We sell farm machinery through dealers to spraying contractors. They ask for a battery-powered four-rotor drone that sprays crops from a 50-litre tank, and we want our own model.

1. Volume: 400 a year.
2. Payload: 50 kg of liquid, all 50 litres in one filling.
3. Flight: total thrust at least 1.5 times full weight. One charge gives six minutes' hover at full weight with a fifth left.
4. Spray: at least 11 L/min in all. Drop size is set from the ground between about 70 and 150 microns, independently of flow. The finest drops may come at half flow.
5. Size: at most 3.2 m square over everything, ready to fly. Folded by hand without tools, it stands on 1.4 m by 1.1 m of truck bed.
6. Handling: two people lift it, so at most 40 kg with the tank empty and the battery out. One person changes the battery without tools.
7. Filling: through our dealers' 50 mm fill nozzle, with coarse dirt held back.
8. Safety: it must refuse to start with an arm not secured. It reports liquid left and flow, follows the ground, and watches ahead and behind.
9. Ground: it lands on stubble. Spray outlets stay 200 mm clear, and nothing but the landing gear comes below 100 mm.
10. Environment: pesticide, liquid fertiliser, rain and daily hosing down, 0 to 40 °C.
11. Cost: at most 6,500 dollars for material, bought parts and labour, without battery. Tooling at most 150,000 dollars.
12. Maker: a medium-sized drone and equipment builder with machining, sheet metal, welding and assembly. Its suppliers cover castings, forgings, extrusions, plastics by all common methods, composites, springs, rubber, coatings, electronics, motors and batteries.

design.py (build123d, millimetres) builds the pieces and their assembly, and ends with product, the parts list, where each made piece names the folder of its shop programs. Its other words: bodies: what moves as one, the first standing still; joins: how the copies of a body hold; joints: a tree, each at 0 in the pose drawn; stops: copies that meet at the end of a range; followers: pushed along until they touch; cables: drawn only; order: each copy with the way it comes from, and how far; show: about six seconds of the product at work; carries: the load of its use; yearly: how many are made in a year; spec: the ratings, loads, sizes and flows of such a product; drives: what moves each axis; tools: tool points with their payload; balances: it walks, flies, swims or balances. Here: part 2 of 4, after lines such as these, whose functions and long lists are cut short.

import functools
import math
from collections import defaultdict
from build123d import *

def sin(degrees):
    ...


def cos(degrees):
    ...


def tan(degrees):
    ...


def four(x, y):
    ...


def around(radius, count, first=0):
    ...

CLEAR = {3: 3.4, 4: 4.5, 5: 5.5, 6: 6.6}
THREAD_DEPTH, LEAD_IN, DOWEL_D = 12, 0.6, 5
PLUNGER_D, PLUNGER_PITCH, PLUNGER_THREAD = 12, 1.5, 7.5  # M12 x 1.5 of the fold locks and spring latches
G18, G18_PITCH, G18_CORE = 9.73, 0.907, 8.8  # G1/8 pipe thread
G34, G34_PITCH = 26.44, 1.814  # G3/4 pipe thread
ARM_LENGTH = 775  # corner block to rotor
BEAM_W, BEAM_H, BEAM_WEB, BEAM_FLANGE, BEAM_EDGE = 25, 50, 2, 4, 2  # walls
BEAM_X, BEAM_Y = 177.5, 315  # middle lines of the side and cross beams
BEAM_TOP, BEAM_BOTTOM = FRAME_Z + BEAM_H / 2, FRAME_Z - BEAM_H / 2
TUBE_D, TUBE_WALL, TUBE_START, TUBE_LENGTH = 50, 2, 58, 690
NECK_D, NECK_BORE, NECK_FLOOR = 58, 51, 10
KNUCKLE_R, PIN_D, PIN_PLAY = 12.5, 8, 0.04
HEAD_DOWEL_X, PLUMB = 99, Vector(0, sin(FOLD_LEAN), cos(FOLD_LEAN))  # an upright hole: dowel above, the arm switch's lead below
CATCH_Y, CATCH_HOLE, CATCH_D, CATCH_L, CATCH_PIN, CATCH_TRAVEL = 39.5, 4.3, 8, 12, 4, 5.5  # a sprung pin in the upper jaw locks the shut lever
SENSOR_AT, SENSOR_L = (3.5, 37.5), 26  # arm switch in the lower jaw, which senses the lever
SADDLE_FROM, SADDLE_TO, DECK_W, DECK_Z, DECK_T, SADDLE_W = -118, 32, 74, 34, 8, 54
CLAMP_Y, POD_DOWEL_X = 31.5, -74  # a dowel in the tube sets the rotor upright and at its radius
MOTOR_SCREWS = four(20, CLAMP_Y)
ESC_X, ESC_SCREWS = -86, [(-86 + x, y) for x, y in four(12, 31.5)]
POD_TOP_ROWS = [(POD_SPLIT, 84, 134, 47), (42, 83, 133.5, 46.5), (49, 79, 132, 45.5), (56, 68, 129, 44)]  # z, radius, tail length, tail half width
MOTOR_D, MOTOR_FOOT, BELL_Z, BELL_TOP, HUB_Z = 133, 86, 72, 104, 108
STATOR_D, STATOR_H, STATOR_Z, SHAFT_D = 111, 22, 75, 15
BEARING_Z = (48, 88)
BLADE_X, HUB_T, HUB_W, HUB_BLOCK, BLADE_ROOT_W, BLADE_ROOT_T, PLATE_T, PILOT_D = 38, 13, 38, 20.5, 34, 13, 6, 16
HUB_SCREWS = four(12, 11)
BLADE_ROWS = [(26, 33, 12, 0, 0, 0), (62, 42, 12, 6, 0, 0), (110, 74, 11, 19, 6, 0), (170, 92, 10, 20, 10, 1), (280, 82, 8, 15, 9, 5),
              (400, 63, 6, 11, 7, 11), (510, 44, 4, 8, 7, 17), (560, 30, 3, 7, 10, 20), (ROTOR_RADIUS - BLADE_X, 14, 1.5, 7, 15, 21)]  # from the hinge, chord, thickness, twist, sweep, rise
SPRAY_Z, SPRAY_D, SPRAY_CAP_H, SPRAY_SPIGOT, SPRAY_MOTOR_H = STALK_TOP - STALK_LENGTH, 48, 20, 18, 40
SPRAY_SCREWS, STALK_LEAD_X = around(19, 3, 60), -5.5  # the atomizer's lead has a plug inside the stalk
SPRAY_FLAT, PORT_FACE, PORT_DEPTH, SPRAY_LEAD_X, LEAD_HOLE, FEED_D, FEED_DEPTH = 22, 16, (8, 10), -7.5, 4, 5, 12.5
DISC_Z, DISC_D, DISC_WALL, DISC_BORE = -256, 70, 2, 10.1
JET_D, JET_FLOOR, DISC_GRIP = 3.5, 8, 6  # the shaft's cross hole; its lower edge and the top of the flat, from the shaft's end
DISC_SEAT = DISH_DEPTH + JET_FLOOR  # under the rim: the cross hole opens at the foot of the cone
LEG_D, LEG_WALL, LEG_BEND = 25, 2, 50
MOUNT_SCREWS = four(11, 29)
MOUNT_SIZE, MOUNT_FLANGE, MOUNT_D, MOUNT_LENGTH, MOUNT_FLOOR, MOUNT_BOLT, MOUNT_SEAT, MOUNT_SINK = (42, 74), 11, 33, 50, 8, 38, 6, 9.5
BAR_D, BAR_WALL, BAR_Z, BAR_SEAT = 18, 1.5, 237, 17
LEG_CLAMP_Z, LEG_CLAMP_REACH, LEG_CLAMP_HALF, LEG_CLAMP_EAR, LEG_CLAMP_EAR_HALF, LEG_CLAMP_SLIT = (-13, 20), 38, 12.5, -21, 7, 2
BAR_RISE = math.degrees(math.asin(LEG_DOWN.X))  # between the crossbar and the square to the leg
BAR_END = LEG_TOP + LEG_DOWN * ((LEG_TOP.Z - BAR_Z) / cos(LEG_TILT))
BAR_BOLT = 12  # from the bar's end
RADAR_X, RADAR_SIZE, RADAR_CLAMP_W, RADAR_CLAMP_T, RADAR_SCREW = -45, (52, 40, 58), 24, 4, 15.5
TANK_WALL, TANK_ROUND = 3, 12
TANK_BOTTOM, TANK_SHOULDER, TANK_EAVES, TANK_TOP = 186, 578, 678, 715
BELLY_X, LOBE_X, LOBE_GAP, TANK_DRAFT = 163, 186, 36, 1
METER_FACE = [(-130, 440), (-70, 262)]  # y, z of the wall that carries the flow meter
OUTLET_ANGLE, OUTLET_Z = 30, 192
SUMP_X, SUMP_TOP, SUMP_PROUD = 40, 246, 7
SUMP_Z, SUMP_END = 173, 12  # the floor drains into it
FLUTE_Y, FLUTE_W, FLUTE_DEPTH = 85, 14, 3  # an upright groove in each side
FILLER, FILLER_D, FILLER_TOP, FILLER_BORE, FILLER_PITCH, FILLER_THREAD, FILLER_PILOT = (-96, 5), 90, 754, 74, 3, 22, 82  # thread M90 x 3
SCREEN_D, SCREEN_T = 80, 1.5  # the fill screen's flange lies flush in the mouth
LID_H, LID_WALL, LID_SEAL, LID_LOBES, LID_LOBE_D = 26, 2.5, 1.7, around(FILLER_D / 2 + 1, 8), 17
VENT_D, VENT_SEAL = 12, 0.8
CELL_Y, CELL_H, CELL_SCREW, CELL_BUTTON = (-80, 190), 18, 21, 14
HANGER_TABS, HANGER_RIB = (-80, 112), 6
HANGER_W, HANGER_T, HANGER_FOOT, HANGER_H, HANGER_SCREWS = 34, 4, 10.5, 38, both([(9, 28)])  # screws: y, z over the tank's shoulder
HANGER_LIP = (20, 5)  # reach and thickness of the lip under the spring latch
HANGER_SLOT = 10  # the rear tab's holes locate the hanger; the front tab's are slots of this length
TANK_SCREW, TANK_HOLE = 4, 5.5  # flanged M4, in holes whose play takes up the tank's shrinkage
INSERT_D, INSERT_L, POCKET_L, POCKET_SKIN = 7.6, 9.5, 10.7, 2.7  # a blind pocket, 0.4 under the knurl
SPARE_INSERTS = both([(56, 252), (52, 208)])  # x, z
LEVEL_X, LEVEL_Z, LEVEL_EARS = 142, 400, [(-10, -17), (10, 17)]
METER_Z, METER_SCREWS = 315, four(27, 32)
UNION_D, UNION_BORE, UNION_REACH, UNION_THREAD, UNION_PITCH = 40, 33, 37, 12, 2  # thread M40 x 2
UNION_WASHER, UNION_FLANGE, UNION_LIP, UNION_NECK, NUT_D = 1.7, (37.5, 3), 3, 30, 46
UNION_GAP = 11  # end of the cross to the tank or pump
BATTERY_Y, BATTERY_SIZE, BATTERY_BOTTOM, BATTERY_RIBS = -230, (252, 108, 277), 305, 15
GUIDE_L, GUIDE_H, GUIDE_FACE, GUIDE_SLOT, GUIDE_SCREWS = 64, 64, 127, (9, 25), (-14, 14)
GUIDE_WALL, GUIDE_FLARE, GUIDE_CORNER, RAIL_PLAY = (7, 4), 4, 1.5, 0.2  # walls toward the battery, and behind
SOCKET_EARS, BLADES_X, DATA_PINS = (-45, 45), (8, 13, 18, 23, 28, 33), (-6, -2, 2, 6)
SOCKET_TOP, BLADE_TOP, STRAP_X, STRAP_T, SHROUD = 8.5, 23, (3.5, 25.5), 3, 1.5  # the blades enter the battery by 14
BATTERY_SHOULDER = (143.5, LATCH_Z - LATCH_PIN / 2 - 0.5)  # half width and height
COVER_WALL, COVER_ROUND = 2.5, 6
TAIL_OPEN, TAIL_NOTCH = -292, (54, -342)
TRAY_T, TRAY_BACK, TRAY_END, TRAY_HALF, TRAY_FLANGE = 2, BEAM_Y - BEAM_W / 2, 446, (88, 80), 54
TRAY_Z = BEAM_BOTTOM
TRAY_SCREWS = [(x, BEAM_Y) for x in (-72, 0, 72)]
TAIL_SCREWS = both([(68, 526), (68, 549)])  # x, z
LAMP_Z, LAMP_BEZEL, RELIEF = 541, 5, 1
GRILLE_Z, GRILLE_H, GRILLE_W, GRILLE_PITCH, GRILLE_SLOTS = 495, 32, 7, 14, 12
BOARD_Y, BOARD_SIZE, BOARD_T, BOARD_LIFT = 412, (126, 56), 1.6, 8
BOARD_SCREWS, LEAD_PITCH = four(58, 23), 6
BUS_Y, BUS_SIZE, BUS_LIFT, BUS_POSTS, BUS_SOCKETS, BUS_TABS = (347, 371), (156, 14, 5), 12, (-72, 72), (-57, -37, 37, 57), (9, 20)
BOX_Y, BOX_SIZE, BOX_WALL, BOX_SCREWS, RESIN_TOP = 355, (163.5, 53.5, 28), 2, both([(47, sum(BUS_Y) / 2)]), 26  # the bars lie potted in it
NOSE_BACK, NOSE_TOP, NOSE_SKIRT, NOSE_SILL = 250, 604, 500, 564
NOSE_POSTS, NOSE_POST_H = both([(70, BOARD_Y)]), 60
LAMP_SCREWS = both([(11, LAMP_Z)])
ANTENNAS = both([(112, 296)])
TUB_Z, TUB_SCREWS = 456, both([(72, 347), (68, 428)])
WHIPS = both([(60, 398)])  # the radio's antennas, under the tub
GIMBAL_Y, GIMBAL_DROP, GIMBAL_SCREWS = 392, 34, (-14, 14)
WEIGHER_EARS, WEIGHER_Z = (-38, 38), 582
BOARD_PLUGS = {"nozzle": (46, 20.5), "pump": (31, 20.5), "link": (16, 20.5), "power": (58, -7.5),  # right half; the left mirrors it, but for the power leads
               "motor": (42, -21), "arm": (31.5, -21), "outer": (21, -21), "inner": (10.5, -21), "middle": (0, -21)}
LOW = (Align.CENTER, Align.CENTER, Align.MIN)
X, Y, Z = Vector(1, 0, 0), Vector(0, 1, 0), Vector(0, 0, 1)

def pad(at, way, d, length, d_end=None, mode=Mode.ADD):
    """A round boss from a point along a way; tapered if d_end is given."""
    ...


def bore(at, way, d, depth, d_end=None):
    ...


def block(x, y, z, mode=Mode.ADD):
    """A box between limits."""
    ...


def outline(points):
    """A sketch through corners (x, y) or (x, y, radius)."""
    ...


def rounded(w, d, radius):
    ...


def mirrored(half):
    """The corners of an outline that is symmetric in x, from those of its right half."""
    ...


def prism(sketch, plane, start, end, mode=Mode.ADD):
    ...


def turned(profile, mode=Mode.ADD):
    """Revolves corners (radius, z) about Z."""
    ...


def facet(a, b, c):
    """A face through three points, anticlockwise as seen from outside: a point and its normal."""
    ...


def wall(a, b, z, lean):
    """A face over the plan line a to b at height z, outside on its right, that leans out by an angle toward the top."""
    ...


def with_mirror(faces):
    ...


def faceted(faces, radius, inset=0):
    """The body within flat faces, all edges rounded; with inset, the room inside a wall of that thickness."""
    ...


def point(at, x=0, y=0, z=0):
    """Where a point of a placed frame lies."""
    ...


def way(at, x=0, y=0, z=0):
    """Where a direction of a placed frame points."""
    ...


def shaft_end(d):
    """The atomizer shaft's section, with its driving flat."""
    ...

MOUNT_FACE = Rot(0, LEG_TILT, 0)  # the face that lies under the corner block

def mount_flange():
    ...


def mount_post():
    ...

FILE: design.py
def make_leg_mount():
    with BuildPart() as mount:
        prism(mount_flange(), Plane.XY, -MOUNT_FLANGE, MOUNT_FLANGE)
        split(bisect_by=Plane(MOUNT_FACE), keep=Keep.BOTTOM)
        prism(mount_post(), Plane.XY, -MOUNT_LENGTH, -MOUNT_FLANGE)
        bore((0, 0, -MOUNT_FLOOR), -Z, LEG_D + 0.2, MOUNT_LENGTH)
        bore((0, 0, LEAD_IN - MOUNT_LENGTH), -Z, LEG_D + 0.2, LEAD_IN, LEG_D + 0.2 + 2 * LEAD_IN)
        bore((-MOUNT_D, 0, -MOUNT_BOLT), X, CLEAR[5], 2 * MOUNT_D)
        for x, y in MOUNT_SCREWS:
            bore(point(MOUNT_FACE, x, y), way(MOUNT_FACE, z=-1), CLEAR[5], MOUNT_SEAT)
            bore(point(MOUNT_FACE, x, y, -MOUNT_SEAT), way(MOUNT_FACE, z=-1), MOUNT_SINK, 12)
    return mount.part


BAR_WAY = Vector(cos(BAR_RISE), 0, sin(BAR_RISE))


def leg_clamp_section():
    """Across the leg: the crossbar's socket on +x, the ears of the slit on -x."""
    with BuildSketch() as section:
        Circle(LEG_D / 2 + 3.5)
        add(outline([(0, -LEG_CLAMP_HALF), (LEG_CLAMP_REACH, -LEG_CLAMP_HALF, 2), (LEG_CLAMP_REACH, LEG_CLAMP_HALF, 2), (0, LEG_CLAMP_HALF)]))
        add(outline([(0, -LEG_CLAMP_EAR_HALF), (0, LEG_CLAMP_EAR_HALF), (LEG_CLAMP_EAR - 5, LEG_CLAMP_EAR_HALF, 2), (LEG_CLAMP_EAR - 5, -LEG_CLAMP_EAR_HALF, 2)]))
        Circle(LEG_D / 2, mode=Mode.SUBTRACT)
    return section.sketch


def make_leg_clamp():
    with BuildPart() as clamp:
        prism(leg_clamp_section(), Plane.XY, *LEG_CLAMP_Z)
        block((-40, 0), (-LEG_CLAMP_SLIT / 2, LEG_CLAMP_SLIT / 2), (-30, 30), Mode.SUBTRACT)
        bore(BAR_WAY * BAR_SEAT, BAR_WAY, BAR_D + 0.1, LEG_CLAMP_REACH)
        bore(BAR_WAY * (BAR_SEAT + BAR_BOLT) - Y * 20, Y, CLEAR[4], 40)
        bore((LEG_CLAMP_EAR, 0, sum(LEG_CLAMP_Z) / 2), Y, CLEAR[4], LEG_CLAMP_EAR_HALF)
        bore((LEG_CLAMP_EAR, 0, sum(LEG_CLAMP_Z) / 2), -Y, 4, LEG_CLAMP_EAR_HALF)
    return clamp.part


BAR_HALF = round(BAR_END.X - BAR_SEAT - 0.2, 1)


def make_crossbar():
    with BuildPart() as bar:
        pad((-BAR_HALF, 0, 0), X, BAR_D, 2 * BAR_HALF)
        bore((-BAR_HALF, 0, 0), X, BAR_D - 2 * BAR_WALL, 2 * BAR_HALF)
        for s in (1, -1):
            bore((s * (BAR_END.X - BAR_SEAT - BAR_BOLT), -BAR_D, 0), Y, CLEAR[4], 2 * BAR_D)
    return bar.part


def radar_clamp_section():
    with BuildSketch() as section:
        add(outline(mirrored([(6, -12, 5), (11.5, -7, 4), (11.5, -1 - RADAR_CLAMP_T), (20, -1 - RADAR_CLAMP_T, 1), (20, -1, 0.5)])))
        Circle(BAR_D / 2, mode=Mode.SUBTRACT)
    return section.sketch


def make_radar_clamp():
    with BuildPart() as clamp:
        prism(radar_clamp_section(), Plane.YZ, -RADAR_CLAMP_W / 2, RADAR_CLAMP_W / 2)
        for s in (1, -1):
            bore((0, s * RADAR_SCREW, -1), -Z, CLEAR[4], RADAR_CLAMP_T)
    return clamp.part


# ================= Tank


def meter_lean():
    (y0, z0), (y1, z1) = METER_FACE
    return math.degrees(math.atan2(y1 - y0, z0 - z1))


BELLY_PLAN = [(0, -134), (122, -134), (BELLY_X, -74), (BELLY_X, 160), (116, 230), (0, 230)]
LOBE_PLAN = [(LOBE_GAP, -148), (126, -148), (LOBE_X, -104), (LOBE_X, 142), (120, 234), (LOBE_GAP, 234)]


def creases(body):
    """The edges where two faces meet at an angle."""
    normals = defaultdict(list)
    for face in body.faces():
        for edge in face.edges():
            normals[edge].append(face.normal_at(edge @ 0.5))
    return [edge for edge, sides in normals.items() if sides[0].get_angle(sides[-1]) > 2]


def flute_faces(y):
    """Round a shallow upright groove in the belly's right side; it runs out below."""
    x, half, top = BELLY_X - FLUTE_DEPTH, FLUTE_W / 2, TANK_SHOULDER - 30
    return [wall((x, 1), (x, 0), TANK_EAVES, -TANK_DRAFT), wall((x, y - half), (x + 1, y - half - 2), TANK_EAVES, -TANK_DRAFT),
            wall((x + 1, y + half + 2), (x, y + half), TANK_EAVES, -TANK_DRAFT), wall((x, 1), (x, 0), top - 20, -30),
            (Vector(x + 30, 0, 0), X), (Vector(0, 0, TANK_BOTTOM), -Z), (Vector(0, 0, top + 10), Z)]


@functools.cache
def tank_form(inset=0):
    sides = list(zip(BELLY_PLAN, BELLY_PLAN[1:]))
    belly = [wall(a, b, TANK_EAVES, TANK_DRAFT) for a, b in sides] + [wall(a, b, TANK_EAVES, -55) for a, b in sides]
    belly += [(Vector(0, 0, TANK_TOP - 16), Z), (Vector(0, 0, TANK_BOTTOM), -Z), METER_WALL, OUTLET_WALL,
              wall((156, 0), (156, 1), 272, 17), wall((1, 223), (0, 223), 284, 50), wall((156, 156), (112, 222), 276, 44)]  # the floor falls to the outlet
    sides = list(zip(LOBE_PLAN, LOBE_PLAN[1:] + LOBE_PLAN[:1]))
    lobe = [wall(a, b, TANK_EAVES, TANK_DRAFT) for a, b in sides] + [wall(a, b, TANK_EAVES, -38) for a, b in sides[:-1]] + [wall(*sides[-1], TANK_EAVES - 4, -8)]
    lobe += [(Vector(0, 0, TANK_TOP), Z), (Vector(0, 0, TANK_SHOULDER), -Z)]
    lobe = faceted(lobe, TANK_ROUND, inset)
    brow = METER_FACE[1][0] + (METER_FACE[1][1] - SUMP_TOP) * tan(OUTLET_ANGLE)
    sump = [SUMP_WALL, wall((0, brow), (1, brow), SUMP_TOP, TANK_DRAFT), wall((SUMP_X, 0), (SUMP_X, 1), OUTLET_Z, 4), wall((1, SUMP_END), (0, SUMP_END), SUMP_Z, 50),
            (Vector(0, 0, SUMP_Z), -Z), (Vector(0, 0, SUMP_TOP + 2 * TANK_ROUND), Z)]
    with BuildPart() as form:
        add(faceted(with_mirror(belly), TANK_ROUND, inset))
        add([lobe, mirror(lobe, Plane.YZ, mode=Mode.PRIVATE), faceted(with_mirror(sump), TANK_ROUND, inset)])
        if inset:  # the wall thins over the creases between belly, lobes and sump
            fillet(creases(form.part), inset + 0.4)
        flute = faceted(flute_faces(FLUTE_Y), TANK_ROUND, -inset)
        add([flute, mirror(flute, Plane.YZ, mode=Mode.PRIVATE)], mode=Mode.SUBTRACT)
    return form.part


def on_wall(face, x, y, z, along):
    """The frame where a line from a point meets a face: z out of it, x level."""
    start, (on, normal) = Vector(x, y, z), face
    at = start + along * ((on - start).dot(normal) / along.dot(normal))
    return Plane(origin=at, x_dir=Z.cross(normal), z_dir=normal).location


METER_WALL = wall((0, METER_FACE[0][0]), (1, METER_FACE[0][0]), METER_FACE[0][1], meter_lean())
OUTLET_WALL = wall((0, METER_FACE[1][0]), (1, METER_FACE[1][0]), METER_FACE[1][1], OUTLET_ANGLE)
SUMP_WALL = OUTLET_WALL[0] + OUTLET_WALL[1] * SUMP_PROUD, OUTLET_WALL[1]
METER_SEAT = on_wall(METER_WALL, 0, 0, METER_Z, Y)
OUTLET_SEAT = on_wall(SUMP_WALL, 0, 0, OUTLET_Z, Y)
LEVEL_SEAT = on_wall(wall(*BELLY_PLAN[1:3], TANK_EAVES, TANK_DRAFT), LEVEL_X, 0, LEVEL_Z, Y)
HANGER_SEATS = [on_wall(wall((s * LOBE_X, 0), (s * LOBE_X, s), TANK_EAVES, TANK_DRAFT), 0, y + dy, TANK_SHOULDER + dz, X)
                for s in (1, -1) for y in HANGER_TABS for dy, dz in HANGER_SCREWS]
INSERT_SEATS = HANGER_SEATS + [METER_SEAT * Pos(x, y) for x, y in METER_SCREWS] + [LEVEL_SEAT * Pos(x, y) for x, y in LEVEL_EARS] + [
    on_wall(METER_WALL if z > METER_FACE[1][1] else OUTLET_WALL, x, 0, z, Y) for x, z in SPARE_INSERTS]
OUTLET_D = 25


def make_tank():
    """It holds 51 litres. The wall closes round a blind pocket for each insert, so that only filler and outlet open it."""
    r, deep = INSERT_D / 2 + POCKET_SKIN, POCKET_L + POCKET_SKIN
    with BuildPart() as boss:
        turned([(0, -1), (r + 2, -1), (r + 2, 0.2 - TANK_WALL), (r, -TANK_WALL - 1.8), (r, -deep, TANK_WALL), (0, -deep)])
    with BuildPart() as tank:
        add(tank_form())
        add(tank_form(TANK_WALL), mode=Mode.SUBTRACT)
        with Locations(INSERT_SEATS):
            add(boss.part)
            Cylinder(INSERT_D / 2, 2 * POCKET_L, mode=Mode.SUBTRACT)
        bore((*FILLER, TANK_TOP), -Z, FILLER_PILOT, TANK_WALL + 1)
        with Locations(OUTLET_SEAT):
            Cylinder(OUTLET_D / 2, 2 * TANK_WALL + 2, mode=Mode.SUBTRACT)
    return tank.part


def hanger_section():
    """x from the side beam's middle, z from the tank's shoulder."""
    lean = lambda z: LOBE_X - BEAM_X - (TANK_EAVES - TANK_SHOULDER - z) * tan(TANK_DRAFT)
    reach, lip = HANGER_LIP[0], HANGER_LIP[1] - HANGER_FOOT
    return outline([(-11, -HANGER_FOOT, 1), (reach, -HANGER_FOOT, 1), (reach, lip, 0.5), (lean(lip) + HANGER_T, lip, 1), (lean(HANGER_H) + HANGER_T, HANGER_H, 1),
                    (lean(HANGER_H), HANGER_H, 0.5), (lean(0), 0, 5), (-11, 0, 1)])


def hanger_holes():
    """Where each screw enters the hanger, and its way; the rear tab's two come first."""
    frames = [Pos(-BEAM_X, 0, -TANK_SHOULDER) * at for at in HANGER_SEATS[:4]]
    return [(point(at, z=HANGER_T), way(at, z=-1)) for at in frames]


def hanger_slot():
    with BuildSketch() as slot:
        SlotOverall(HANGER_SLOT, TANK_HOLE)
    return slot.sketch


CUP_D, CUP_DEPTH = CELL_BUTTON + 4, BEAM_TOP + CELL_H - TANK_SHOULDER + HANGER_FOOT  # the play takes up the tank's scatter and swelling


HANGER_ENDS = (CELL_Y[0] - HANGER_W / 2, CELL_Y[1] + HANGER_W / 2)


def make_right_tank_hanger():
    """A rail under the tank's shoulder, with two tabs."""
    rear, front = HANGER_TABS
    with BuildPart() as hanger:
        prism(hanger_section(), Plane.XZ, -HANGER_ENDS[1], -HANGER_ENDS[0])
        for span in ((rear + HANGER_W / 2, front - HANGER_W / 2), (front + HANGER_W / 2, HANGER_ENDS[1])):
            block((-BEAM_W, BEAM_W), span, (HANGER_RIB, HANGER_H), Mode.SUBTRACT)
        for y in CELL_Y:
            bore((0, y, -HANGER_FOOT), Z, CUP_D, CUP_DEPTH)  # sits on the load cell's button
        for at, along in hanger_holes()[:2]:
            bore(at - along, along, TANK_HOLE, HANGER_T + 2)
        for at, along in hanger_holes()[2:]:
            prism(hanger_slot(), Plane(origin=at, x_dir=Y, z_dir=along), -1, HANGER_T + 1, Mode.SUBTRACT)
    return hanger.part


def make_left_tank_hanger():
    return mirror(make_right_tank_hanger(), Plane.YZ)


def filler_profile():
    """z = 0 is the mouth; the pilot is spin-welded into the tank."""
    r, pilot, seat = FILLER_D / 2, FILLER_PILOT / 2, TANK_TOP - FILLER_TOP
    return [(FILLER_BORE / 2, 0), (r - 1, 0), (r, -1), (r, seat), (pilot, seat), (pilot, seat - TANK_WALL), (pilot - 1, seat - TANK_WALL - 1), (FILLER_BORE / 2, seat - TANK_WALL - 1)]


def make_filler_neck():
    with BuildPart() as neck:
        turned(filler_profile())
        bore((0, 0, 0), -Z, SCREEN_D, SCREEN_T)
    return neck.part


def make_tank_lid(bore_d=FILLER_D, draft=0):
    """z = 0 is the face that presses the gasket. It is moulded with a smaller, drafted bore, and threaded after."""
    r, low = FILLER_D / 2, LID_WALL - LID_H
    with BuildPart() as hollows:
        for x, y in LID_LOBES:
            pad((x, y, low), Z, LID_LOBE_D - 4.2, LID_H - 1.5, LID_LOBE_D - 5.2)
        bore((0, 0, low), Z, FILLER_D + 4.8, LID_H, FILLER_D + 5.4)
    with BuildPart() as lid:
        turned([(0, low), (r + LID_WALL + 0.5, low), (r + LID_WALL, LID_WALL, 2), (0, LID_WALL)])
        for x, y in LID_LOBES:
            pad((x, y, low), Z, LID_LOBE_D, LID_H + 1.5, LID_LOBE_D - 1)
        bore((0, 0, 0), -Z, bore_d, -low, draft and bore_d + draft)
        add(hollows.part, mode=Mode.SUBTRACT)
        bore((0, 0, 0), Z, VENT_D + 0.3, LID_WALL)
    return lid.part


# ================= Outlet: z = 0 is the end of a port of the cross, z points out of it

UNION_SEAT = UNION_WASHER + UNION_FLANGE[1]
TAIL_BORE, TAIL_THREAD, TAIL_RELIEF, MESH_D, PLUG_H = 18, 12, (23.6, 3), 25, 13  # relief: diameter, width


def make_outlet_cross():
    with BuildPart() as cross:
        for x, y in around(1, 4):
            pad((0, 0, 0), (x, y, 0), UNION_D - 1.5, UNION_REACH)
            pad(Vector(x, y) * (UNION_REACH - UNION_THREAD), (x, y, 0), UNION_D, UNION_THREAD)
        for x, y in around(1, 4):
            bore((0, 0, 0), (x, y, 0), UNION_BORE - 0.8, UNION_REACH, UNION_BORE)
    return cross.part


def make_union_nut(bore_d=UNION_D, draft=0):
    low, top = 1 - UNION_THREAD, UNION_SEAT + UNION_LIP
    with BuildPart() as nut:
        turned([((bore_d + draft) / 2, low), (NUT_D / 2, low), (NUT_D / 2 - 0.3, top, 1), (UNION_NECK / 2 + 0.3, top), (UNION_NECK / 2 + 0.3, UNION_SEAT), (bore_d / 2, UNION_SEAT)])
        for x, y in around(NUT_D / 2 - 0.3, 16):
            pad((x, y, low), Z, 3.4, top - low - 2, 2.8)
    return nut.part


def tail_profile(pilot_d, pilot):
    """A union tail: flange, neck, and a pilot or thread beyond the shoulder."""
    flange, neck, r, end = UNION_FLANGE[0] / 2, UNION_NECK / 2, pilot_d / 2, UNION_GAP + pilot
    return [(TAIL_BORE / 2, UNION_WASHER), (flange, UNION_WASHER), (flange, UNION_SEAT), (neck, UNION_SEAT), (neck, UNION_GAP), (r, UNION_GAP), (r, end - 1), (r - 1, end), (TAIL_BORE / 2, end)]


def make_tank_spigot():
    with BuildPart() as spigot:
        turned(tail_profile(OUTLET_D, TANK_WALL + 1))
    return spigot.part


def make_pump_tail():
    with BuildPart() as tail:
        turned(tail_profile(G34, TAIL_THREAD))
        with Locations((0, 0, UNION_GAP)):  # thread relief
            Cylinder(G34 / 2, TAIL_RELIEF[1], align=LOW, mode=Mode.SUBTRACT)
            Cylinder(TAIL_RELIEF[0] / 2, TAIL_RELIEF[1], align=LOW)
        bore((0, 0, 0), Z, TAIL_BORE, 30)
    return tail.part


def make_strainer_plug():
    flange, neck, top = UNION_FLANGE[0] / 2, UNION_NECK / 2, PLUG_H
    with BuildPart() as plug:
        turned([(MESH_D / 2 + 0.25, UNION_WASHER), (flange, UNION_WASHER), (flange, UNION_SEAT), (neck, UNION_SEAT), (neck - 0.2, top), (0, top), (0, top - 2.5), (MESH_D / 2 + 0.15, top - 2.5)])
        with BuildSketch(Plane.XY.offset(top)):
            Circle(neck - 0.2)
            Circle(neck - 1.6, mode=Mode.SUBTRACT)
            Circle(7.5)
            Circle(6.1, mode=Mode.SUBTRACT)
            with PolarLocations(0, 2, angular_range=180):
                Rectangle(2 * neck - 2, 1.4)
            with PolarLocations(10.3, 4, 45):
                Rectangle(7, 1.4)
        extrude(amount=1.5)
    return plug.part


# ================= Covers


@functools.cache
def tail_form(inset=0):
    """Waist, chin and two horns, all drawn toward the tail."""
    far = (Vector(0, TAIL_OPEN + 20, 0), Y)
    waist = [far, facet((0, -462, 516), (100, -462, 516), (100, -457, 566)), facet((0, -462, 516), (0, -454, 489), (100, -454, 489)),
             facet((100, -462, 516), (191, -386, 516), (100, -457, 566)), facet((100, -462, 516), (100, -454, 489), (191, -386, 516)),
             wall((191, -386), (196, -292), 516, 0), facet((0, -457, 566), (100, -457, 566), (100, -292, 574)), facet((0, -454, 489), (0, -292, 485), (100, -292, 485))]
    chin = [far, facet((0, -459, 516), (0, -446, 467), (100, -446, 467)), facet((100, -458, 516), (94, -446, 467), (186, -386, 516)),
            facet((104, -440, 467), (108, -292, 463), (128, -440, 490)), facet((0, -446, 467), (0, -292, 463), (100, -292, 463)), (Vector(0, 0, 506), Z)]
    horn = [far, facet((60, -446, 564), (100, -446, 564), (100, -385, 588)), facet((60, -385, 588), (100, -385, 588), (100, -292, 592)),
            facet((104, -446, 564), (168, -388, 564), (150, -385, 588)), facet((168, -388, 564), (171, -292, 564), (156, -385, 588)),
            facet((86, -446, 564), (116, -385, 588), (70, -292, 564)), (Vector(0, 0, 552), -Z), (Vector(0, -450, 0), -Y), (Vector(66, 0, 0), -X)]
    horn = faceted(horn, COVER_ROUND, inset)
    with BuildPart() as form:
        add(faceted(with_mirror(waist), COVER_ROUND, inset))
        add(faceted(with_mirror(chin), COVER_ROUND, inset))
        add([horn, mirror(horn, Plane.YZ, mode=Mode.PRIVATE)])
    return form.part


@functools.cache
def tail_openings():
    """The open front, with room for the frame, the arms and the battery socket."""
    with BuildPart() as room:
        block((-260, 260), (TAIL_OPEN, -200), (400, 650))
        prism(outline([(-356, 400), (-356, 492), (-381, 494), (-381, 562), (-200, 565), (-200, 400)]), Plane.YZ, -260, 260)
        prism(outline(mirrored([(TAIL_NOTCH[0], TAIL_NOTCH[1], 6), (TAIL_NOTCH[0] + 4, -200)])), Plane.XY, 560, 650)
    return room.part


def lamp_window(grow=0):
    return outline(mirrored([(4 + grow, -10 - grow, 2), (16 + 1.5 * grow, 10 + grow, 2)]))

def make_tail_cover():
    seat = -TRAY_END
    with BuildPart() as relief:  # the chin's grille and the lamp's bezel, both blind
        with BuildSketch(Plane.XZ.offset(TRAY_END - 6)):
            with Locations((0, GRILLE_Z)), GridLocations(GRILLE_PITCH, 0, GRILLE_SLOTS, 1):
                RectangleRounded(GRILLE_W, GRILLE_H, 2)
            with Locations((0, LAMP_Z)):
                add(lamp_window(LAMP_BEZEL))
        extrude(amount=30)
        add(tail_form(RELIEF), mode=Mode.SUBTRACT)
    with BuildPart() as cover:
        add(tail_form())
        add(tail_form(COVER_WALL), mode=Mode.SUBTRACT)
        add([tail_openings(), relief.part], mode=Mode.SUBTRACT)
        for x, z in TAIL_SCREWS:
            face = -462 + (z - 516) * 0.1
            pad((x, seat, z), -Y, 12.4, seat - face - 1.5, 12.8)
            bore((x, seat - COVER_WALL, z), -Y, 8.2, 20, 8.8)
            bore((x, seat, z), -Y, CLEAR[4], 3)
        prism(Pos(0, LAMP_Z) * lamp_window(0.3), Plane.XZ, 450, 470, Mode.SUBTRACT)
    return cover.part


NOSE_PLAN = [(0, NOSE_BACK), (140, NOSE_BACK), (196, 296), (191, 386), (95, 468), (0, 468)]


@functools.cache
def nose_form(inset=0):
    sides = list(zip(NOSE_PLAN, NOSE_PLAN[1:]))
    faces = [wall(a, b, NOSE_SKIRT, -2) for a, b in sides] + [wall(a, b, 574, -52) for a, b in sides[1:]]
    faces += [(Vector(0, 0, NOSE_TOP), Z), (Vector(0, 0, NOSE_SKIRT - 20), -Z), wall((1, 468), (0, 468), 580, -80)]
    return faceted(with_mirror(faces), COVER_ROUND + 2, inset)


def nose_openings():
    """Open below, and cut up to a sill over the frame and the arms."""
    with BuildPart() as room:
        prism(outline([(200, 400), (520, 400), (520, NOSE_SKIRT), (386, NOSE_SKIRT), (382, NOSE_SILL, 6), (200, NOSE_SILL)]), Plane.YZ, -260, 260)
    return room.part


NOSE_REAR = wall(*NOSE_PLAN[:2], NOSE_SKIRT, -2)
WEIGHER_SEAT = on_wall(NOSE_REAR, 0, 0, WEIGHER_Z, Y)
NOSE_WELLS = [(x, BEAM_Y, BEAM_TOP) for x in SOCKET_EARS] + [(x, y, TRAY_Z + NOSE_POST_H) for x, y in NOSE_POSTS]


def make_nose_cover(drilled=True):
    with BuildPart() as wells:
        for x, y, z in NOSE_WELLS:
            pad((x, y, z), Z, 12.6, 60, 14.6)
        add(nose_form(COVER_WALL / 2), mode=Mode.INTERSECT)
    with BuildPart() as cover:
        add(nose_form())
        add(nose_form(COVER_WALL), mode=Mode.SUBTRACT)
        add(nose_openings(), mode=Mode.SUBTRACT)
        add(wells.part)
        for x, y, z in NOSE_WELLS:
            bore((x, y, z + COVER_WALL), Z, 8.4, 60, 10.4)
            bore((x, y, z), Z, CLEAR[4], COVER_WALL)
        for x, y in ANTENNAS:
            bore((x, y, NOSE_TOP), -Z, 12.2, COVER_WALL)
        if drilled:
            with Locations([WEIGHER_SEAT * Pos(x, 0) for x in WEIGHER_EARS]):
                Cylinder(CLEAR[3] / 2, 8, mode=Mode.SUBTRACT)
    return cover.part


TUB_PLAN = [(0, 330), (104, 330), (104, 410), (80, 448), (0, 448)]
TUB_RIM = TRAY_Z - TRAY_T


@functools.cache
def tub_form(inset=0):
    faces = [wall(a, b, TUB_RIM, 6) for a, b in zip(TUB_PLAN, TUB_PLAN[1:])]
    return faceted(with_mirror(faces + [(Vector(0, 0, TUB_Z), -Z), (Vector(0, 0, TUB_RIM + 20), Z)]), COVER_ROUND, inset)


TUB_HOLES = [(x, GIMBAL_Y, CLEAR[3]) for x in GIMBAL_SCREWS] + [(0, GIMBAL_Y, 6)] + [(x, y, 12.2) for x, y in WHIPS]


def make_nose_tub():
    with BuildPart() as tub:
        add(tub_form())
        add(tub_form(COVER_WALL), mode=Mode.SUBTRACT)
        split(bisect_by=Plane.XY.offset(TUB_RIM), keep=Keep.BOTTOM)
        for x, y in TUB_SCREWS:
            pad((x, y, TUB_RIM), -Z, 12.6, TUB_RIM - TUB_Z - 1, 14)
            bore((x, y, TUB_RIM - COVER_WALL), -Z, 8.4, TUB_RIM - TUB_Z, 9.8)
            bore((x, y, TUB_RIM), -Z, CLEAR[4], COVER_WALL)
        for x, y, d in TUB_HOLES:
            bore((x, y, TUB_Z), Z, d, COVER_WALL)
    return tub.part


# ================= Inside the bays

TRAY_BEND, TRAY_CORNER = 2, 4
TRAY_FLOOR_HOLES = [(x, y, CLEAR[4]) for x, y in TRAY_SCREWS + TUB_SCREWS + NOSE_POSTS] + [(x, y, CLEAR[3]) for x, y in BOX_SCREWS] + [
    (x, BOARD_Y + y, 4.2) for x, y in BOARD_SCREWS]
TRAY_FLANGE_HOLES = [(x, z, 5.4) for x, z in TAIL_SCREWS] + [(x, z, CLEAR[3]) for x, z in LAMP_SCREWS] + [(0, LAMP_Z, 6)]
TRAY_FLOOR = [(TRAY_HALF[0], TRAY_BACK, TRAY_CORNER), (TRAY_HALF[0], 400, 10), (TRAY_HALF[1], 432)]  # right half


def make_tray():
    """z = 0 is its underside."""
    outer = TRAY_T + TRAY_BEND
    with BuildPart() as tray:
        prism(outline(mirrored(TRAY_FLOOR)), Plane.XY, 0, TRAY_T)
        with BuildSketch(Plane.YZ):
            add(outline([(432, 0), (TRAY_END, 0, outer), (TRAY_END, TRAY_FLANGE), (TRAY_END - TRAY_T, TRAY_FLANGE), (TRAY_END - TRAY_T, TRAY_T, TRAY_BEND), (432, TRAY_T)]))
        extrude(amount=TRAY_HALF[1], both=True)
        fillet(tray.edges().filter_by(Axis.Y).group_by(Axis.Z)[-1], TRAY_CORNER)
        for x, y, d in TRAY_FLOOR_HOLES:
            bore((x, y, 0), Z, d, TRAY_T)
        for x, z, d in TRAY_FLANGE_HOLES:
            bore((x, TRAY_END, z - TUB_RIM), -Y, d, TRAY_T)
    return tray.part


BUS_STRAPS = [s * x for s in (1, -1) for x in BUS_TABS]
BOX_POSTS = [(x, y) for x in BUS_POSTS for y in BUS_Y]


def box_form(inset, top=BOX_SIZE[2]):
    """z = 0 is the box's underside; with inset, the room inside."""
    with BuildPart() as form:
        with BuildSketch(Plane.XY.offset(inset)):
            with Locations((0, BOX_Y)):
                RectangleRounded(BOX_SIZE[0] - 2 * inset, BOX_SIZE[1] - 2 * inset, 4 - inset)
        extrude(amount=top - inset, taper=-0.6)
    return form.part


def make_bus_box():
    """All its screws end blind in plastic, so that none leads from a bar to the tray."""
    with BuildPart() as box:
        add(box_form(0))
        add(box_form(BOX_WALL), mode=Mode.SUBTRACT)
        for x, y in BOX_POSTS:
            pad((x, y, BOX_WALL), Z, 6.6, BUS_LIFT - BOX_WALL, 6.2)
            bore((x, y, BUS_LIFT), -Z, 2.35, 9.5, 2.15)
        for x, y in BOX_SCREWS:
            pad((x, y, BOX_WALL), Z, 6.6, 12.5, 6.2)
            bore((x, y, 0), Z, 2.35, 12.5, 2.1)
    return box.part


def make_bus_bar():
    with BuildPart() as bar:
        with BuildSketch():
            RectangleRounded(BUS_SIZE[0], BUS_SIZE[1], 2)
        extrude(amount=BUS_SIZE[2])
        for places, d in ((BUS_POSTS, CLEAR[3]), (BUS_SOCKETS, 4), (BUS_STRAPS, 5)):
            for x in places:
                bore((x, 0, 0), Z, d, BUS_SIZE[2])
    return bar.part


def make_connector_board():
    with BuildPart() as board:
        with BuildSketch():
            RectangleRounded(*BOARD_SIZE, 3)
            with Locations(BOARD_SCREWS):
                Circle(1.6, mode=Mode.SUBTRACT)
            with Locations(BOARD_PLUGS["power"]), GridLocations(0, LEAD_PITCH, 1, 2):  # the supply's leads are soldered in
                Circle(0.85, mode=Mode.SUBTRACT)
        extrude(amount=BOARD_T)
    return board.part


# ================= Bought units, drawn to their outside sizes

def make_blade(hand=1):
    """Bought carbon blade, along x from its hinge; hand 1 turns anticlockwise from above."""
    sections = []
    for x, chord, thick, twist, sweep, rise in BLADE_ROWS:
        camber = 0.3 * thick if twist > 6 else 0
        taper = 0.55 if twist > 6 else 1
        points = [(0.5, 0), (0.25, 0.44 + 0.75 * camber / thick), (-0.25, 0.44 * taper + 0.6 * camber / thick), (-0.5, 0),
                  (-0.25, -0.44 * taper + 0.6 * camber / thick), (0.25, -0.44 + 0.75 * camber / thick)]
        turned_points = [Vector(x, hand * (u * chord * cos(twist) - v * thick * sin(twist) - sweep), u * chord * sin(twist) + v * thick * cos(twist) + rise) for u, v in points]
        sections.append(Face(Wire([Edge.make_spline(turned_points, periodic=True, parameters=list(range(7)))])))
    with BuildPart() as blade:
        loft(sections)
        with BuildSketch():
            Circle(BLADE_ROOT_W / 2)
            Rectangle(30, BLADE_ROOT_W, align=(Align.MIN, Align.CENTER))
        extrude(amount=BLADE_ROOT_T / 2, both=True)
        Cylinder(PIN_D / 2 + 0.05, BLADE_ROOT_T, mode=Mode.SUBTRACT)
    return blade.part


def make_arm_tube():
    """It comes cut to length, with its dowel holes in one line."""
    with BuildPart() as tube:
        pad((0, 0, 0), X, TUBE_D, TUBE_LENGTH)
        bore((0, 0, 0), X, TUBE_D - 2 * TUBE_WALL, TUBE_LENGTH)
        bore((HEAD_DOWEL_X - TUBE_START, 0, -TUBE_D / 2), Z, DOWEL_D + 0.1, TUBE_D)
        bore((ARM_LENGTH + POD_DOWEL_X - TUBE_START, 0, 0), Z, DOWEL_D + 0.1, TUBE_D)
    return tube.part


def make_motor_base():
    """Foot, pedestal, guard dish and bearing tube."""
    r, (low, high), dish = MOTOR_D / 2, BEARING_Z, POD_TOP_ROWS[-1][0]
    with BuildPart() as base:
        turned([(13, DECK_Z), (MOTOR_FOOT / 2, DECK_Z), (MOTOR_FOOT / 2, DECK_Z + 9), (30, DECK_Z + 9), (30, dish), (r - 3, dish), (r - 1, dish + 2), (r - 1, BELL_Z - 4), (r - 3, BELL_Z - 2),
                (r - 4, BELL_Z - 2), (r - 4, dish + 3), (20, dish + 3), (20, high + 9), (16, high + 9), (16, high), (14, high), (14, low + 9), (16, low + 9), (16, DECK_Z + 3), (13, DECK_Z + 3)])
        for x, y in MOTOR_SCREWS:
            bore((x, y, DECK_Z), Z, 5, 9)
    return base.part


def make_motor_stator():
    """36 wound teeth on a spoked carrier."""
    with BuildPart() as stator:
        with BuildSketch(Plane.XY.offset(STATOR_Z)):
            Circle(40)
            with PolarLocations(47, 36):
                Rectangle(15, 5.6)
            with PolarLocations(STATOR_D / 2 - 1.1, 36):
                Rectangle(2, 7.6)
            with PolarLocations(29, 6):
                Circle(6.5, mode=Mode.SUBTRACT)
            Circle(20, mode=Mode.SUBTRACT)
        extrude(amount=STATOR_H)
        with BuildSketch(Plane.XY.offset(STATOR_Z - 3)):
            with PolarLocations(47, 36):
                Rectangle(11, 6.6)
        extrude(amount=STATOR_H + 5)
    return stator.part


def make_motor_magnets():
    """42 magnets on their iron ring."""
    with BuildPart() as magnets:
        with BuildSketch(Plane.XY.offset(STATOR_Z - 1)):
            Circle(62.5)
            Circle(59.5, mode=Mode.SUBTRACT)
            with PolarLocations(58.2, 42):
                Rectangle(4, 7)
        extrude(amount=STATOR_H + 2)
    return magnets.part


def make_motor_bell():
    r, s = MOTOR_D / 2, SHAFT_D / 2
    with BuildPart() as bell:
        turned([(0, BEARING_Z[0] - 5), (s, BEARING_Z[0] - 5), (s, BEARING_Z[0] - 1.1), (s - 0.35, BEARING_Z[0] - 1.1), (s - 0.35, BEARING_Z[0]), (s, BEARING_Z[0]), (s, BEARING_Z[1] + 9), (10, BEARING_Z[1] + 9),
                (10, 98.5), (26, 98.5), (28, BELL_TOP - 3), (59, BELL_TOP - 3), (59, STATOR_Z + STATOR_H + 1), (62.5, STATOR_Z + STATOR_H + 1), (62.5, BELL_Z), (r, BELL_Z), (r, BELL_TOP - 7), (r - 6, BELL_TOP),
                (30, BELL_TOP), (26, HUB_Z), (PILOT_D / 2 - 0.02, HUB_Z), (PILOT_D / 2 - 0.02, HUB_Z + 3), (0, HUB_Z + 3)])
        with BuildSketch(Plane.XY.offset(BELL_TOP - 3)):  # fan slots
            with PolarLocations(46, 12):
                SlotOverall(20, 7, rotation=25)
        extrude(amount=3, mode=Mode.SUBTRACT)
        for x, y in HUB_SCREWS:
            bore((x, y, HUB_Z), -Z, 4, 9)
    return bell.part


def make_motor_bearing():
    """6002, sealed."""
    with BuildPart() as bearing:
        turned([(SHAFT_D / 2, 0), (10.2, 0), (10.2, 0.6), (13.5, 0.6), (13.5, 0), (16, 0), (16, 9), (13.5, 9), (13.5, 8.4), (10.2, 8.4), (10.2, 9), (SHAFT_D / 2, 9)])
    return bearing.part


ESC_SIDE, ESC_LEAD_Z, ESC_SIGNAL_X, ESC_PHASES = 27, DECK_Z + 10, -108, (-9, 0, 9)


def make_speed_controller():
    """Every lead plugs into it; the plugs are 11 across at most, and pass the ways in the frame and the arm."""
    with BuildPart() as unit:
        with BuildSketch():
            RectangleRounded(66, 2 * ESC_SIDE, 4)
        extrude(amount=18)
        for x, s, d in ((ESC_X, 1, 11), (ESC_X, -1, 11), (ESC_SIGNAL_X, 1, 8), (ESC_SIGNAL_X, -1, 8)):
            pad((x - ESC_X, s * ESC_SIDE, ESC_LEAD_Z - DECK_Z), s * Y, d, 4)
        for y in ESC_PHASES:
            pad((33, y, 13), X, 8, 8)
        with BuildSketch():
            with Locations([(x - ESC_X, y) for x, y in ESC_SCREWS]):
                RectangleRounded(9, 10, 2)
                Circle(CLEAR[3] / 2, mode=Mode.SUBTRACT)
        extrude(amount=3)
        with BuildSketch(Plane.XY.offset(18)):
            with Locations((-12, 0)), GridLocations(0, 6, 1, 9):
                Rectangle(38, 1.6)
        extrude(amount=11)
    return unit.part


SPRAY_SHAFT_END = DISC_Z - DISC_SEAT - (SPRAY_Z - SPRAY_CAP_H)  # from the motor's top


def make_atomizer_motor():
    r = SPRAY_D / 2
    with BuildPart() as case:
        turned([(FEED_D / 2, 0), (r, 0), (r, 4 - SPRAY_MOTOR_H), (r - 4, -SPRAY_MOTOR_H), (13, -SPRAY_MOTOR_H), (13, -SPRAY_MOTOR_H - 11), (11, -SPRAY_MOTOR_H - 11), (11, -SPRAY_MOTOR_H - 3),
                (5.03, -SPRAY_MOTOR_H - 3), (5.03, -34), (12.5, -34), (12.5, -12), (5.03, -12), (5.03, -4), (FEED_D / 2, -4)])
        for k in range(5):  # cooling grooves
            turned([(r - 1.5, -12 - 4.5 * k), (r, -12 - 4.5 * k), (r, -14 - 4.5 * k), (r - 1.5, -14 - 4.5 * k)], Mode.SUBTRACT)
        for x, y in SPRAY_SCREWS:
            bore((x, y, 0), -Z, 3, 8)
    return case.part


def make_atomizer_rotor():
    """The hollow shaft lets the liquid out inside the dish, below the disc's rim."""
    with BuildPart() as rotor:
        turned([(0, -4.1), (5, -4.1), (5, -12.1), (12, -12.1), (12, -33.9), (5, -33.9), (5, SPRAY_SHAFT_END + DISC_GRIP), (0, SPRAY_SHAFT_END + DISC_GRIP)])
        prism(shaft_end(10), Plane.XY, SPRAY_SHAFT_END, SPRAY_SHAFT_END + DISC_GRIP)
        bore((0, 0, 0), -Z, FEED_D, -SPRAY_SHAFT_END - JET_FLOOR)
        bore((0, -5, SPRAY_SHAFT_END + JET_FLOOR + JET_D / 2), Y, JET_D, 10)
        bore((0, 0, SPRAY_SHAFT_END), Z, 4, 7)
    return rotor.part


ELBOW_AXIS, ELBOW_REACH, DRIP_L, HOSE_GRIP = 15, 23.5, 30, 16


def make_hose_elbow():
    """Push-in elbow G1/8 for 8 mm hose; the hose enters from +x."""
    with BuildPart() as elbow:
        with BuildSketch():
            RegularPolygon(6.5, 6, major_radius=False)
        extrude(amount=5)
        pad((0, 0, 0), -Z, G18, 6)
        pad((0, 0, 5), Z, 14, ELBOW_AXIS - 5)
        pad((-7.5, 0, ELBOW_AXIS), X, 15, ELBOW_REACH + 5)
        pad((0, 0, ELBOW_AXIS), X, 12, ELBOW_REACH)
        bore((0, 0, -6), Z, 5.6, ELBOW_AXIS + 6)
        bore((-3, 0, ELBOW_AXIS), X, 6, 10)
        bore((ELBOW_REACH - HOSE_GRIP, 0, ELBOW_AXIS), X, 8, HOSE_GRIP)
    return elbow.part


def make_drip_valve():
    """Its stem plugs into the elbow. It shuts against three times the tank's head, so that the tank can't run out through the discs."""
    with BuildPart() as valve:
        turned([(2.8, -HOSE_GRIP), (4.02, -HOSE_GRIP), (4.02, 0), (7, 2), (7, DRIP_L - 3), (6, DRIP_L - 3), (6, DRIP_L), (4.1, DRIP_L), (4.1, DRIP_L - HOSE_GRIP), (2.8, DRIP_L - HOSE_GRIP)])
    return valve.part


def make_arm_switch():
    with BuildPart() as switch:
        pad((0, 0, 0), -Z, 5, SENSOR_L)
    return switch.part


def make_grommet():
    """z = 0 is the outside of the arm head; it reaches through head and tube."""
    r, wall_t = DOWEL_D / 2, (NECK_D - TUBE_D) / 2 + TUBE_WALL + 0.4
    with BuildPart() as grommet:
        turned([(1.3, 1.2), (r + 1.5, 1.2, 0.5), (r + 1.5, 0), (r, 0), (r, -wall_t), (r + 1, -wall_t), (r + 1, -wall_t - 1.2, 0.5), (1.3, -wall_t - 1.2)])
    return grommet.part


CATCH_TOP, CATCH_FLOOR = 5, 2 - CATCH_L


def make_lever_lock_body():
    """Small index plunger; z = 0 is the outside of the jaw, and its spring isn't drawn"""
    with BuildPart() as body:
        prism(hexagon(10), Plane.XY, 0, CATCH_TOP)
        pad((0, 0, -CATCH_L), Z, CATCH_D, CATCH_L + 1)
        bore((0, 0, -CATCH_L), Z, CATCH_PIN + 0.06, 2)
        bore((0, 0, CATCH_FLOOR), Z, 5.6, CATCH_TRAVEL + 2)
        bore((0, 0, CATCH_FLOOR), Z, 2.56, CATCH_L + CATCH_TOP)
    return body.part


def make_lever_lock_pin():
    r, tip, knob = CATCH_PIN / 2, -CATCH_L - CATCH_TRAVEL, CATCH_TOP + 0.2
    with BuildPart() as pin:
        turned([(0, tip), (r - 0.5, tip), (r, tip + 0.5), (r, CATCH_FLOOR), (2.75, CATCH_FLOOR), (2.75, CATCH_FLOOR + 2), (1.25, CATCH_FLOOR + 2),
                (1.25, knob), (6, knob, 0.5), (6, knob + 10, 1.5), (0, knob + 10)])
    return pin.part


PLUNGER_TOP, PLUNGER_FLOOR = 11, 2 - PLUNGER_THREAD


def make_plunger_body(pin, travel):
    """z = 0 is the face that it is screwed against; its spring isn't drawn"""
    with BuildPart() as body:
        prism(hexagon(14), Plane.XY, 0, 5)
        pad((0, 0, -PLUNGER_THREAD), Z, PLUNGER_D, PLUNGER_THREAD + PLUNGER_TOP)
        bore((0, 0, -PLUNGER_THREAD), Z, pin + 0.06, 2)
        bore((0, 0, PLUNGER_FLOOR), Z, 9.1, travel + 2)
        bore((0, 0, PLUNGER_FLOOR), Z, 4.06, PLUNGER_THREAD + PLUNGER_TOP)
    return body.part


def make_plunger_pin(pin, travel, bevel=0):
    """Pin, stem and knob; a latch's bevel faces +x."""
    r, tip, knob = pin / 2, -PLUNGER_THREAD - travel, PLUNGER_TOP + 0.2
    with BuildPart() as plunger:
        turned([(0, tip), (r - 0.5, tip), (r, tip + 0.5), (r, PLUNGER_FLOOR), (4.5, PLUNGER_FLOOR), (4.5, PLUNGER_FLOOR + 2), (2, PLUNGER_FLOOR + 2), (2, knob),
                (7, knob), (7, knob + 7, 3), (10, knob + 10, 1), (10, knob + 15, 2), (0, knob + 15)])
        if bevel:
            prism(outline([(r - bevel, tip), (r, tip), (r, tip + bevel)]), Plane.XZ, -r, r, Mode.SUBTRACT)
    return plunger.part


def make_battery():
    """18 cells in a ribbed aluminium case, with tapered rails, shoulders, a plug lug and a sunk handle."""
    (w, d, h), (reach, shoulder) = BATTERY_SIZE, BATTERY_SHOULDER
    seat, plug_y = BEAM_TOP - BATTERY_BOTTOM, -BEAM_Y - BATTERY_Y
    lug, rail = seat + SOCKET_TOP + 0.5, (2 * (GUIDE_FACE + GUIDE_SLOT[0] - RAIL_PLAY), GUIDE_SLOT[1] - 2 * RAIL_PLAY)
    with BuildPart() as battery:
        with BuildSketch():
            RectangleRounded(w, d - 8, 6)
        extrude(amount=h)
        chamfer(battery.edges().group_by(Axis.Z)[-1], 3)
        with BuildSketch():
            with GridLocations(16, 0, BATTERY_RIBS, 1):
                Rectangle(5, d)
        extrude(amount=seat - 6)
        with BuildSketch():
            RectangleRounded(w, d, 10)
        extrude(amount=8)
        loft([Pos(0, 0, z) * rounded(rail[0] - taper, rail[1] - taper, 2) for z, taper in ((20, 12), (50, 0), (seat, 0))], ruled=True)
        prism(rounded(2 * reach, 56, 6), Plane.XY, seat, seat + shoulder)
        prism(Pos(0, plug_y / 2 - 8) * rounded(76, 16 - plug_y, 5), Plane.XY, lug, h)
        for x in BLADES_X:  # the contacts are sprung, and float by 1
            for s in (1, -1):
                block((s * x - 0.75, s * x + 0.75), (plug_y - 9, plug_y + 9), (lug, seat + BLADE_TOP + 1), Mode.SUBTRACT)
        for y in DATA_PINS:
            bore((0, plug_y + y, lug), Z, 2, 9)
        block((-65, 65), (-34, 34), (h - 30, h), Mode.SUBTRACT)
        block((-65, 65), (-11, 11), (h - 10, h))
    return battery.part


BUS_TOP = TRAY_Z + BUS_LIFT + BUS_SIZE[2]
POLES = tuple(zip((1, -1), BUS_Y))  # side and bar of plus and minus


def strap_drop(bus_y):
    return bus_y - BEAM_Y - 15


def socket_terminal(side, bus_y):
    """One pole of the battery socket: six blades, and a strap of 66 mm2 down to its bus bar; z = 0 is the beam's top."""
    foot, drop, t = BUS_TOP - BEAM_TOP, strap_drop(bus_y), STRAP_T
    with BuildPart() as terminal:
        block((side * STRAP_X[0], side * (BLADES_X[-1] + 2)), (-8, 8), (3, 3 + t))
        for blade in BLADES_X:
            block((side * blade - 0.75, side * blade + 0.75), (-8, 8), (3 + t, BLADE_TOP))
        prism(outline([(8, 3), (drop, 3, 1), (drop, foot, 4), (drop + 22, foot), (drop + 22, foot + t), (drop + t, foot + t, 1), (drop + t, 3 + t, 4), (8, 3 + t)]),
              Plane.YZ, *sorted(side * x for x in STRAP_X))
        for x in BUS_TABS:
            bore((side * x, bus_y - BEAM_Y, foot), Z, CLEAR[5], t)
    return terminal.part


def make_plus_terminal():
    return socket_terminal(*POLES[0])


def make_minus_terminal():
    return socket_terminal(*POLES[1])


SOCKET_BACK = -TAIL_NOTCH[1] - BEAM_Y - 2


def make_battery_socket():
    """Its plate fills the tail cover's notch, and it is moulded over both straps down into the resin."""
    low, top = TRAY_Z + RESIN_TOP - 2 - BEAM_TOP, 3 + STRAP_T + SHROUD
    with BuildPart() as socket:
        for width, high in ((2 * TAIL_NOTCH[0] - 3, 4), (76, SOCKET_TOP)):
            prism(Pos(0, (SOCKET_BACK - 13) / 2) * rounded(width, SOCKET_BACK + 13, 4), Plane.XY, 0, high)
        for side, bus_y in POLES:
            front, back = strap_drop(bus_y) - SHROUD, strap_drop(bus_y) + STRAP_T + SHROUD
            prism(outline([(8, 3 - SHROUD), (front, 3 - SHROUD), (front, low), (back, low), (back, top, 5), (8, top)]), Plane.YZ,
                  *sorted((side * (STRAP_X[0] - SHROUD), side * (STRAP_X[1] + SHROUD))))
        for y in DATA_PINS:
            pad((0, y, SOCKET_TOP), Z, 2, 8)
        for x in SOCKET_EARS:
            bore((x, 0, 0), Z, CLEAR[4], 4)
        add([make_plus_terminal(), make_minus_terminal()], mode=Mode.SUBTRACT)
    return socket.part


BUS_PITCH = BUS_Y[1] - BUS_Y[0]


def make_power_socket():
    with BuildPart() as socket:
        block((-9, 9), (-BUS_PITCH / 2 - 6, BUS_PITCH / 2 + 6), (0, 3))
        block((-9, 9), (-7.5, 7.5), (0, 13))
        prism(outline(mirrored([(5, -6), (7.5, -3), (7.5, 6)])), Plane.XY, 3, 13, Mode.SUBTRACT)  # keyed
        for s in (1, -1):
            bore((0, s * BUS_PITCH / 2, 0), Z, CLEAR[4], 3)
    return socket.part


def make_potting():
    """Soft resin in the bus box, over bars, straps and screws; z = 0 is the box's underside."""
    top, socket = BUS_LIFT + BUS_SIZE[2], Pos(0, BEAM_Y, BEAM_TOP - TRAY_Z)
    with BuildPart() as resin:
        add(box_form(BOX_WALL, RESIN_TOP))
        add([make_bus_box(), socket * make_battery_socket(), socket * make_plus_terminal(), socket * make_minus_terminal()], mode=Mode.SUBTRACT)
        for side, y in POLES:
            prism(Pos(0, y) * rounded(*BUS_SIZE[:2], 2), Plane.XY, BUS_LIFT, top, Mode.SUBTRACT)
            for x in BUS_TABS:
                bore((side * x, y, top), Z, 9.6, STRAP_T + 2.8)
            for x in BUS_SOCKETS:
                bore((x, y, top), Z, 7.7, 5.3)
            for x in BUS_POSTS:
                bore((x, y, top), Z, 5.6, 2.5)
                bore((x, y, BUS_LIFT), -Z, 3, 9.5)
        for x, y in BOX_SCREWS:
            bore((x, y, 0), Z, 3, 13)
        for x in BUS_SOCKETS:
            block((x - 9, x + 9), (BUS_Y[0] - 6, BUS_Y[1] + 6), (top, top + 3), Mode.SUBTRACT)
            block((x - 9, x + 9), (sum(BUS_Y) / 2 - 7.5, sum(BUS_Y) / 2 + 7.5), (top, RESIN_TOP), Mode.SUBTRACT)
    return resin.part


def make_power_plug():
    with BuildPart() as plug:
        prism(outline(mirrored([(5, -6.02), (7.52, -3), (7.52, 6.02)])), Plane.XY, 3, 13)
        prism(outline([(-7.5, 13), (10, 13), (10, 32), (-7.5, 32, 6)]), Plane.YZ, -8, 8)
    return plug.part


def make_load_cell():
    with BuildPart() as cell:
        prism(rounded(30, 2 * CELL_SCREW + 10, 4), Plane.XY, 0, 11)
        chamfer(cell.edges().group_by(Axis.Z)[-1], 0.8)
        Cylinder(CELL_BUTTON / 2, CELL_H, align=LOW)
        chamfer(cell.edges().group_by(Axis.Z)[-1], 0.8)
        with BuildSketch(Plane.XY.offset(8)):  # notches for the screws' heads
            with GridLocations(0, 2 * CELL_SCREW + 10, 1, 2):
                SlotOverall(19, 9, rotation=90)
        extrude(amount=3, mode=Mode.SUBTRACT)
        for s in (1, -1):
            bore((0, s * CELL_SCREW, 0), Z, CLEAR[4], 8)
    return cell.part


WEIGHER_PORTS = [(x, y, x / 32, 0) for x, y in four(32, 14)] + [(0, -30, 0, -1)]  # x, y and way


def make_weighing_hub():
    with BuildPart() as hub:
        with BuildSketch():
            RectangleRounded(64, 60, 4)
        extrude(amount=15)
        with BuildSketch():
            SlotCenterToCenter(WEIGHER_EARS[1] - WEIGHER_EARS[0], 10)
        extrude(amount=3)
        for x in WEIGHER_EARS:
            bore((x, 0, 0), Z, CLEAR[3], 3)
        for x, y in four(27.5, 25.5):  # the lid's screws
            bore((x, y, 15), -Z, 5.4, 1.6)
            pad((x, y, 13.4), Z, 4.6, 1.3, 3.8)
        for x, y, u, v in WEIGHER_PORTS:
            pad((x, y, 8), (u, v, 0), 9, 8)
            pad((x, y, 8), (u, v, 0), 7, 20)
    return hub.part


METER_TUBE = (12, 16, 52)  # x, z and half length of the two passages
BARB_L, BARB_BORE = 10, 7.5


def barb(root, along):
    """A spigot for 12 x 9 hose."""
    pad(root, along, 9.6, BARB_L - 4)
    pad(Vector(root) + along * (BARB_L - 4), along, 10.6, 4, 8.8)


def make_flow_meter():
    x, z, half = METER_TUBE
    with BuildPart() as meter:
        prism(outline(mirrored([(20, -24), (22, -38, 3), (33, -38, 4), (37, 0, 10), (33, 38, 4), (22, 38, 3), (20, 28)])), Plane.XY, 0, 3)
        block((-8, 8), (-20, 28), (3, 14))
        for s in (1, -1):
            pad((s * x, BARB_L - half, z), Y, 14, 2 * (half - BARB_L))
            for end in (1, -1):
                barb((s * x, end * (half - BARB_L), z), Y * end)
                pad((s * x, end * (half - 20), z), Y * end, 19.5, 2)
                for k in range(4):  # the turns of the port's thread
                    pad((s * x, end * (half - 18 + 2 * k), z), Y * end, 18, 1.8, 15)
            pad((s * 22, 0, 3), Z, 38, 24)
            with Locations((s * 22, 0, 23)), PolarLocations(19, 18):  # grip ribs on the lid
                Box(2.4, 2.4, 8)
            pad((s * 22, 0, 27), Z, 10, 3)
            with BuildSketch(Plane.XY.offset(27)):
                with Locations((s * 22, 0)):
                    Circle(18)
                    Circle(15, mode=Mode.SUBTRACT)
                    with PolarLocations(10, 3):
                        Rectangle(12, 2)
            extrude(amount=2)
            bore((s * 22, 0, 8), Z, 33, 16)  # impeller chamber
            bore((s * x, -half, z), Y, BARB_BORE, 2 * half)
        for u, v in METER_SCREWS:
            bore((u, v, 0), Z, CLEAR[5], 3)
    return meter.part


PUMP_PORT = (28, 44)  # y and z of the outlet's end


def make_pump():
    """Head, finned motor and end cap, along z from the inlet; the outlet is on +y."""
    y, z = PUMP_PORT
    with BuildPart() as pump:
        turned([(0, 0), (23, 0), (23, 6), (21, 6), (21, 34), (18.5, 34), (18.5, 70), (22, 70), (22, 78), (19, 78), (19, 90, 5), (0, 90)])
        for k in range(8):
            pad((0, 0, 37 + 4 * k), Z, 42, 2)
        for u, v in around(23.5, 4, 45):  # lugs and screws of the head and the end cap
            for start, length in ((0, 6), (70, 8)):
                pad((u, v, start), Z, 7, length)
                pad((u, v, start + length), Z, 4.5, 1.6)
        pad((0, y, 10), Z, 15, z - BARB_L - 10)
        barb((0, y, z - BARB_L), Z)
        block((-6, 6), (15, y), (10, 30))
        with BuildSketch(Plane.YZ.offset(-1.5)):  # slotted foot
            with Locations((-30, 7)):
                SlotOverall(26, 13)
            with Locations((-34, 7)):
                SlotOverall(10, 4.5, mode=Mode.SUBTRACT)
        extrude(amount=3)
        bore((0, 0, 0), Z, G34, TAIL_THREAD + 1)
        bore((0, 0, TAIL_THREAD + 1), Z, 36, 15)
        bore((0, 0, 28), Z, 6.06, 36)
        bore((0, 0, 20), Y, 9, y)
        bore((0, y, 15), Z, BARB_BORE, z)
    return pump.part


def make_pump_impeller():
    with BuildPart() as impeller:
        pad((0, 0, 25.5), Z, 33, 2.4)
        pad((0, 0, 20), Z, 6, 43.9)
        with BuildSketch(Plane.XY.offset(17)):
            with PolarLocations(11, 6):
                Rectangle(11, 1.5, rotation=30)
        extrude(amount=8.5)
    return impeller.part


def make_hose_clip():
    """Stepless ear clip, pinched shut on the hose."""
    with BuildPart() as clip:
        pad((0, 0, 0), Z, 13.2, 5)
        block((6, 9), (-2, 2), (0, 5))
        bore((0, 0, 0), Z, 12, 5)
    return clip.part


def make_lead_plug():
    """Plug and socket of an inline pair, screwed together."""
    with BuildPart() as plug:
        turned([(0, -20), (3, -20), (4, -13), (4, -6), (4.5, -6), (4.5, 6), (4, 6), (4, 13), (3, 20), (0, 20)])
    return plug.part


TEE_DROP, TEE_ARM = 11, 22
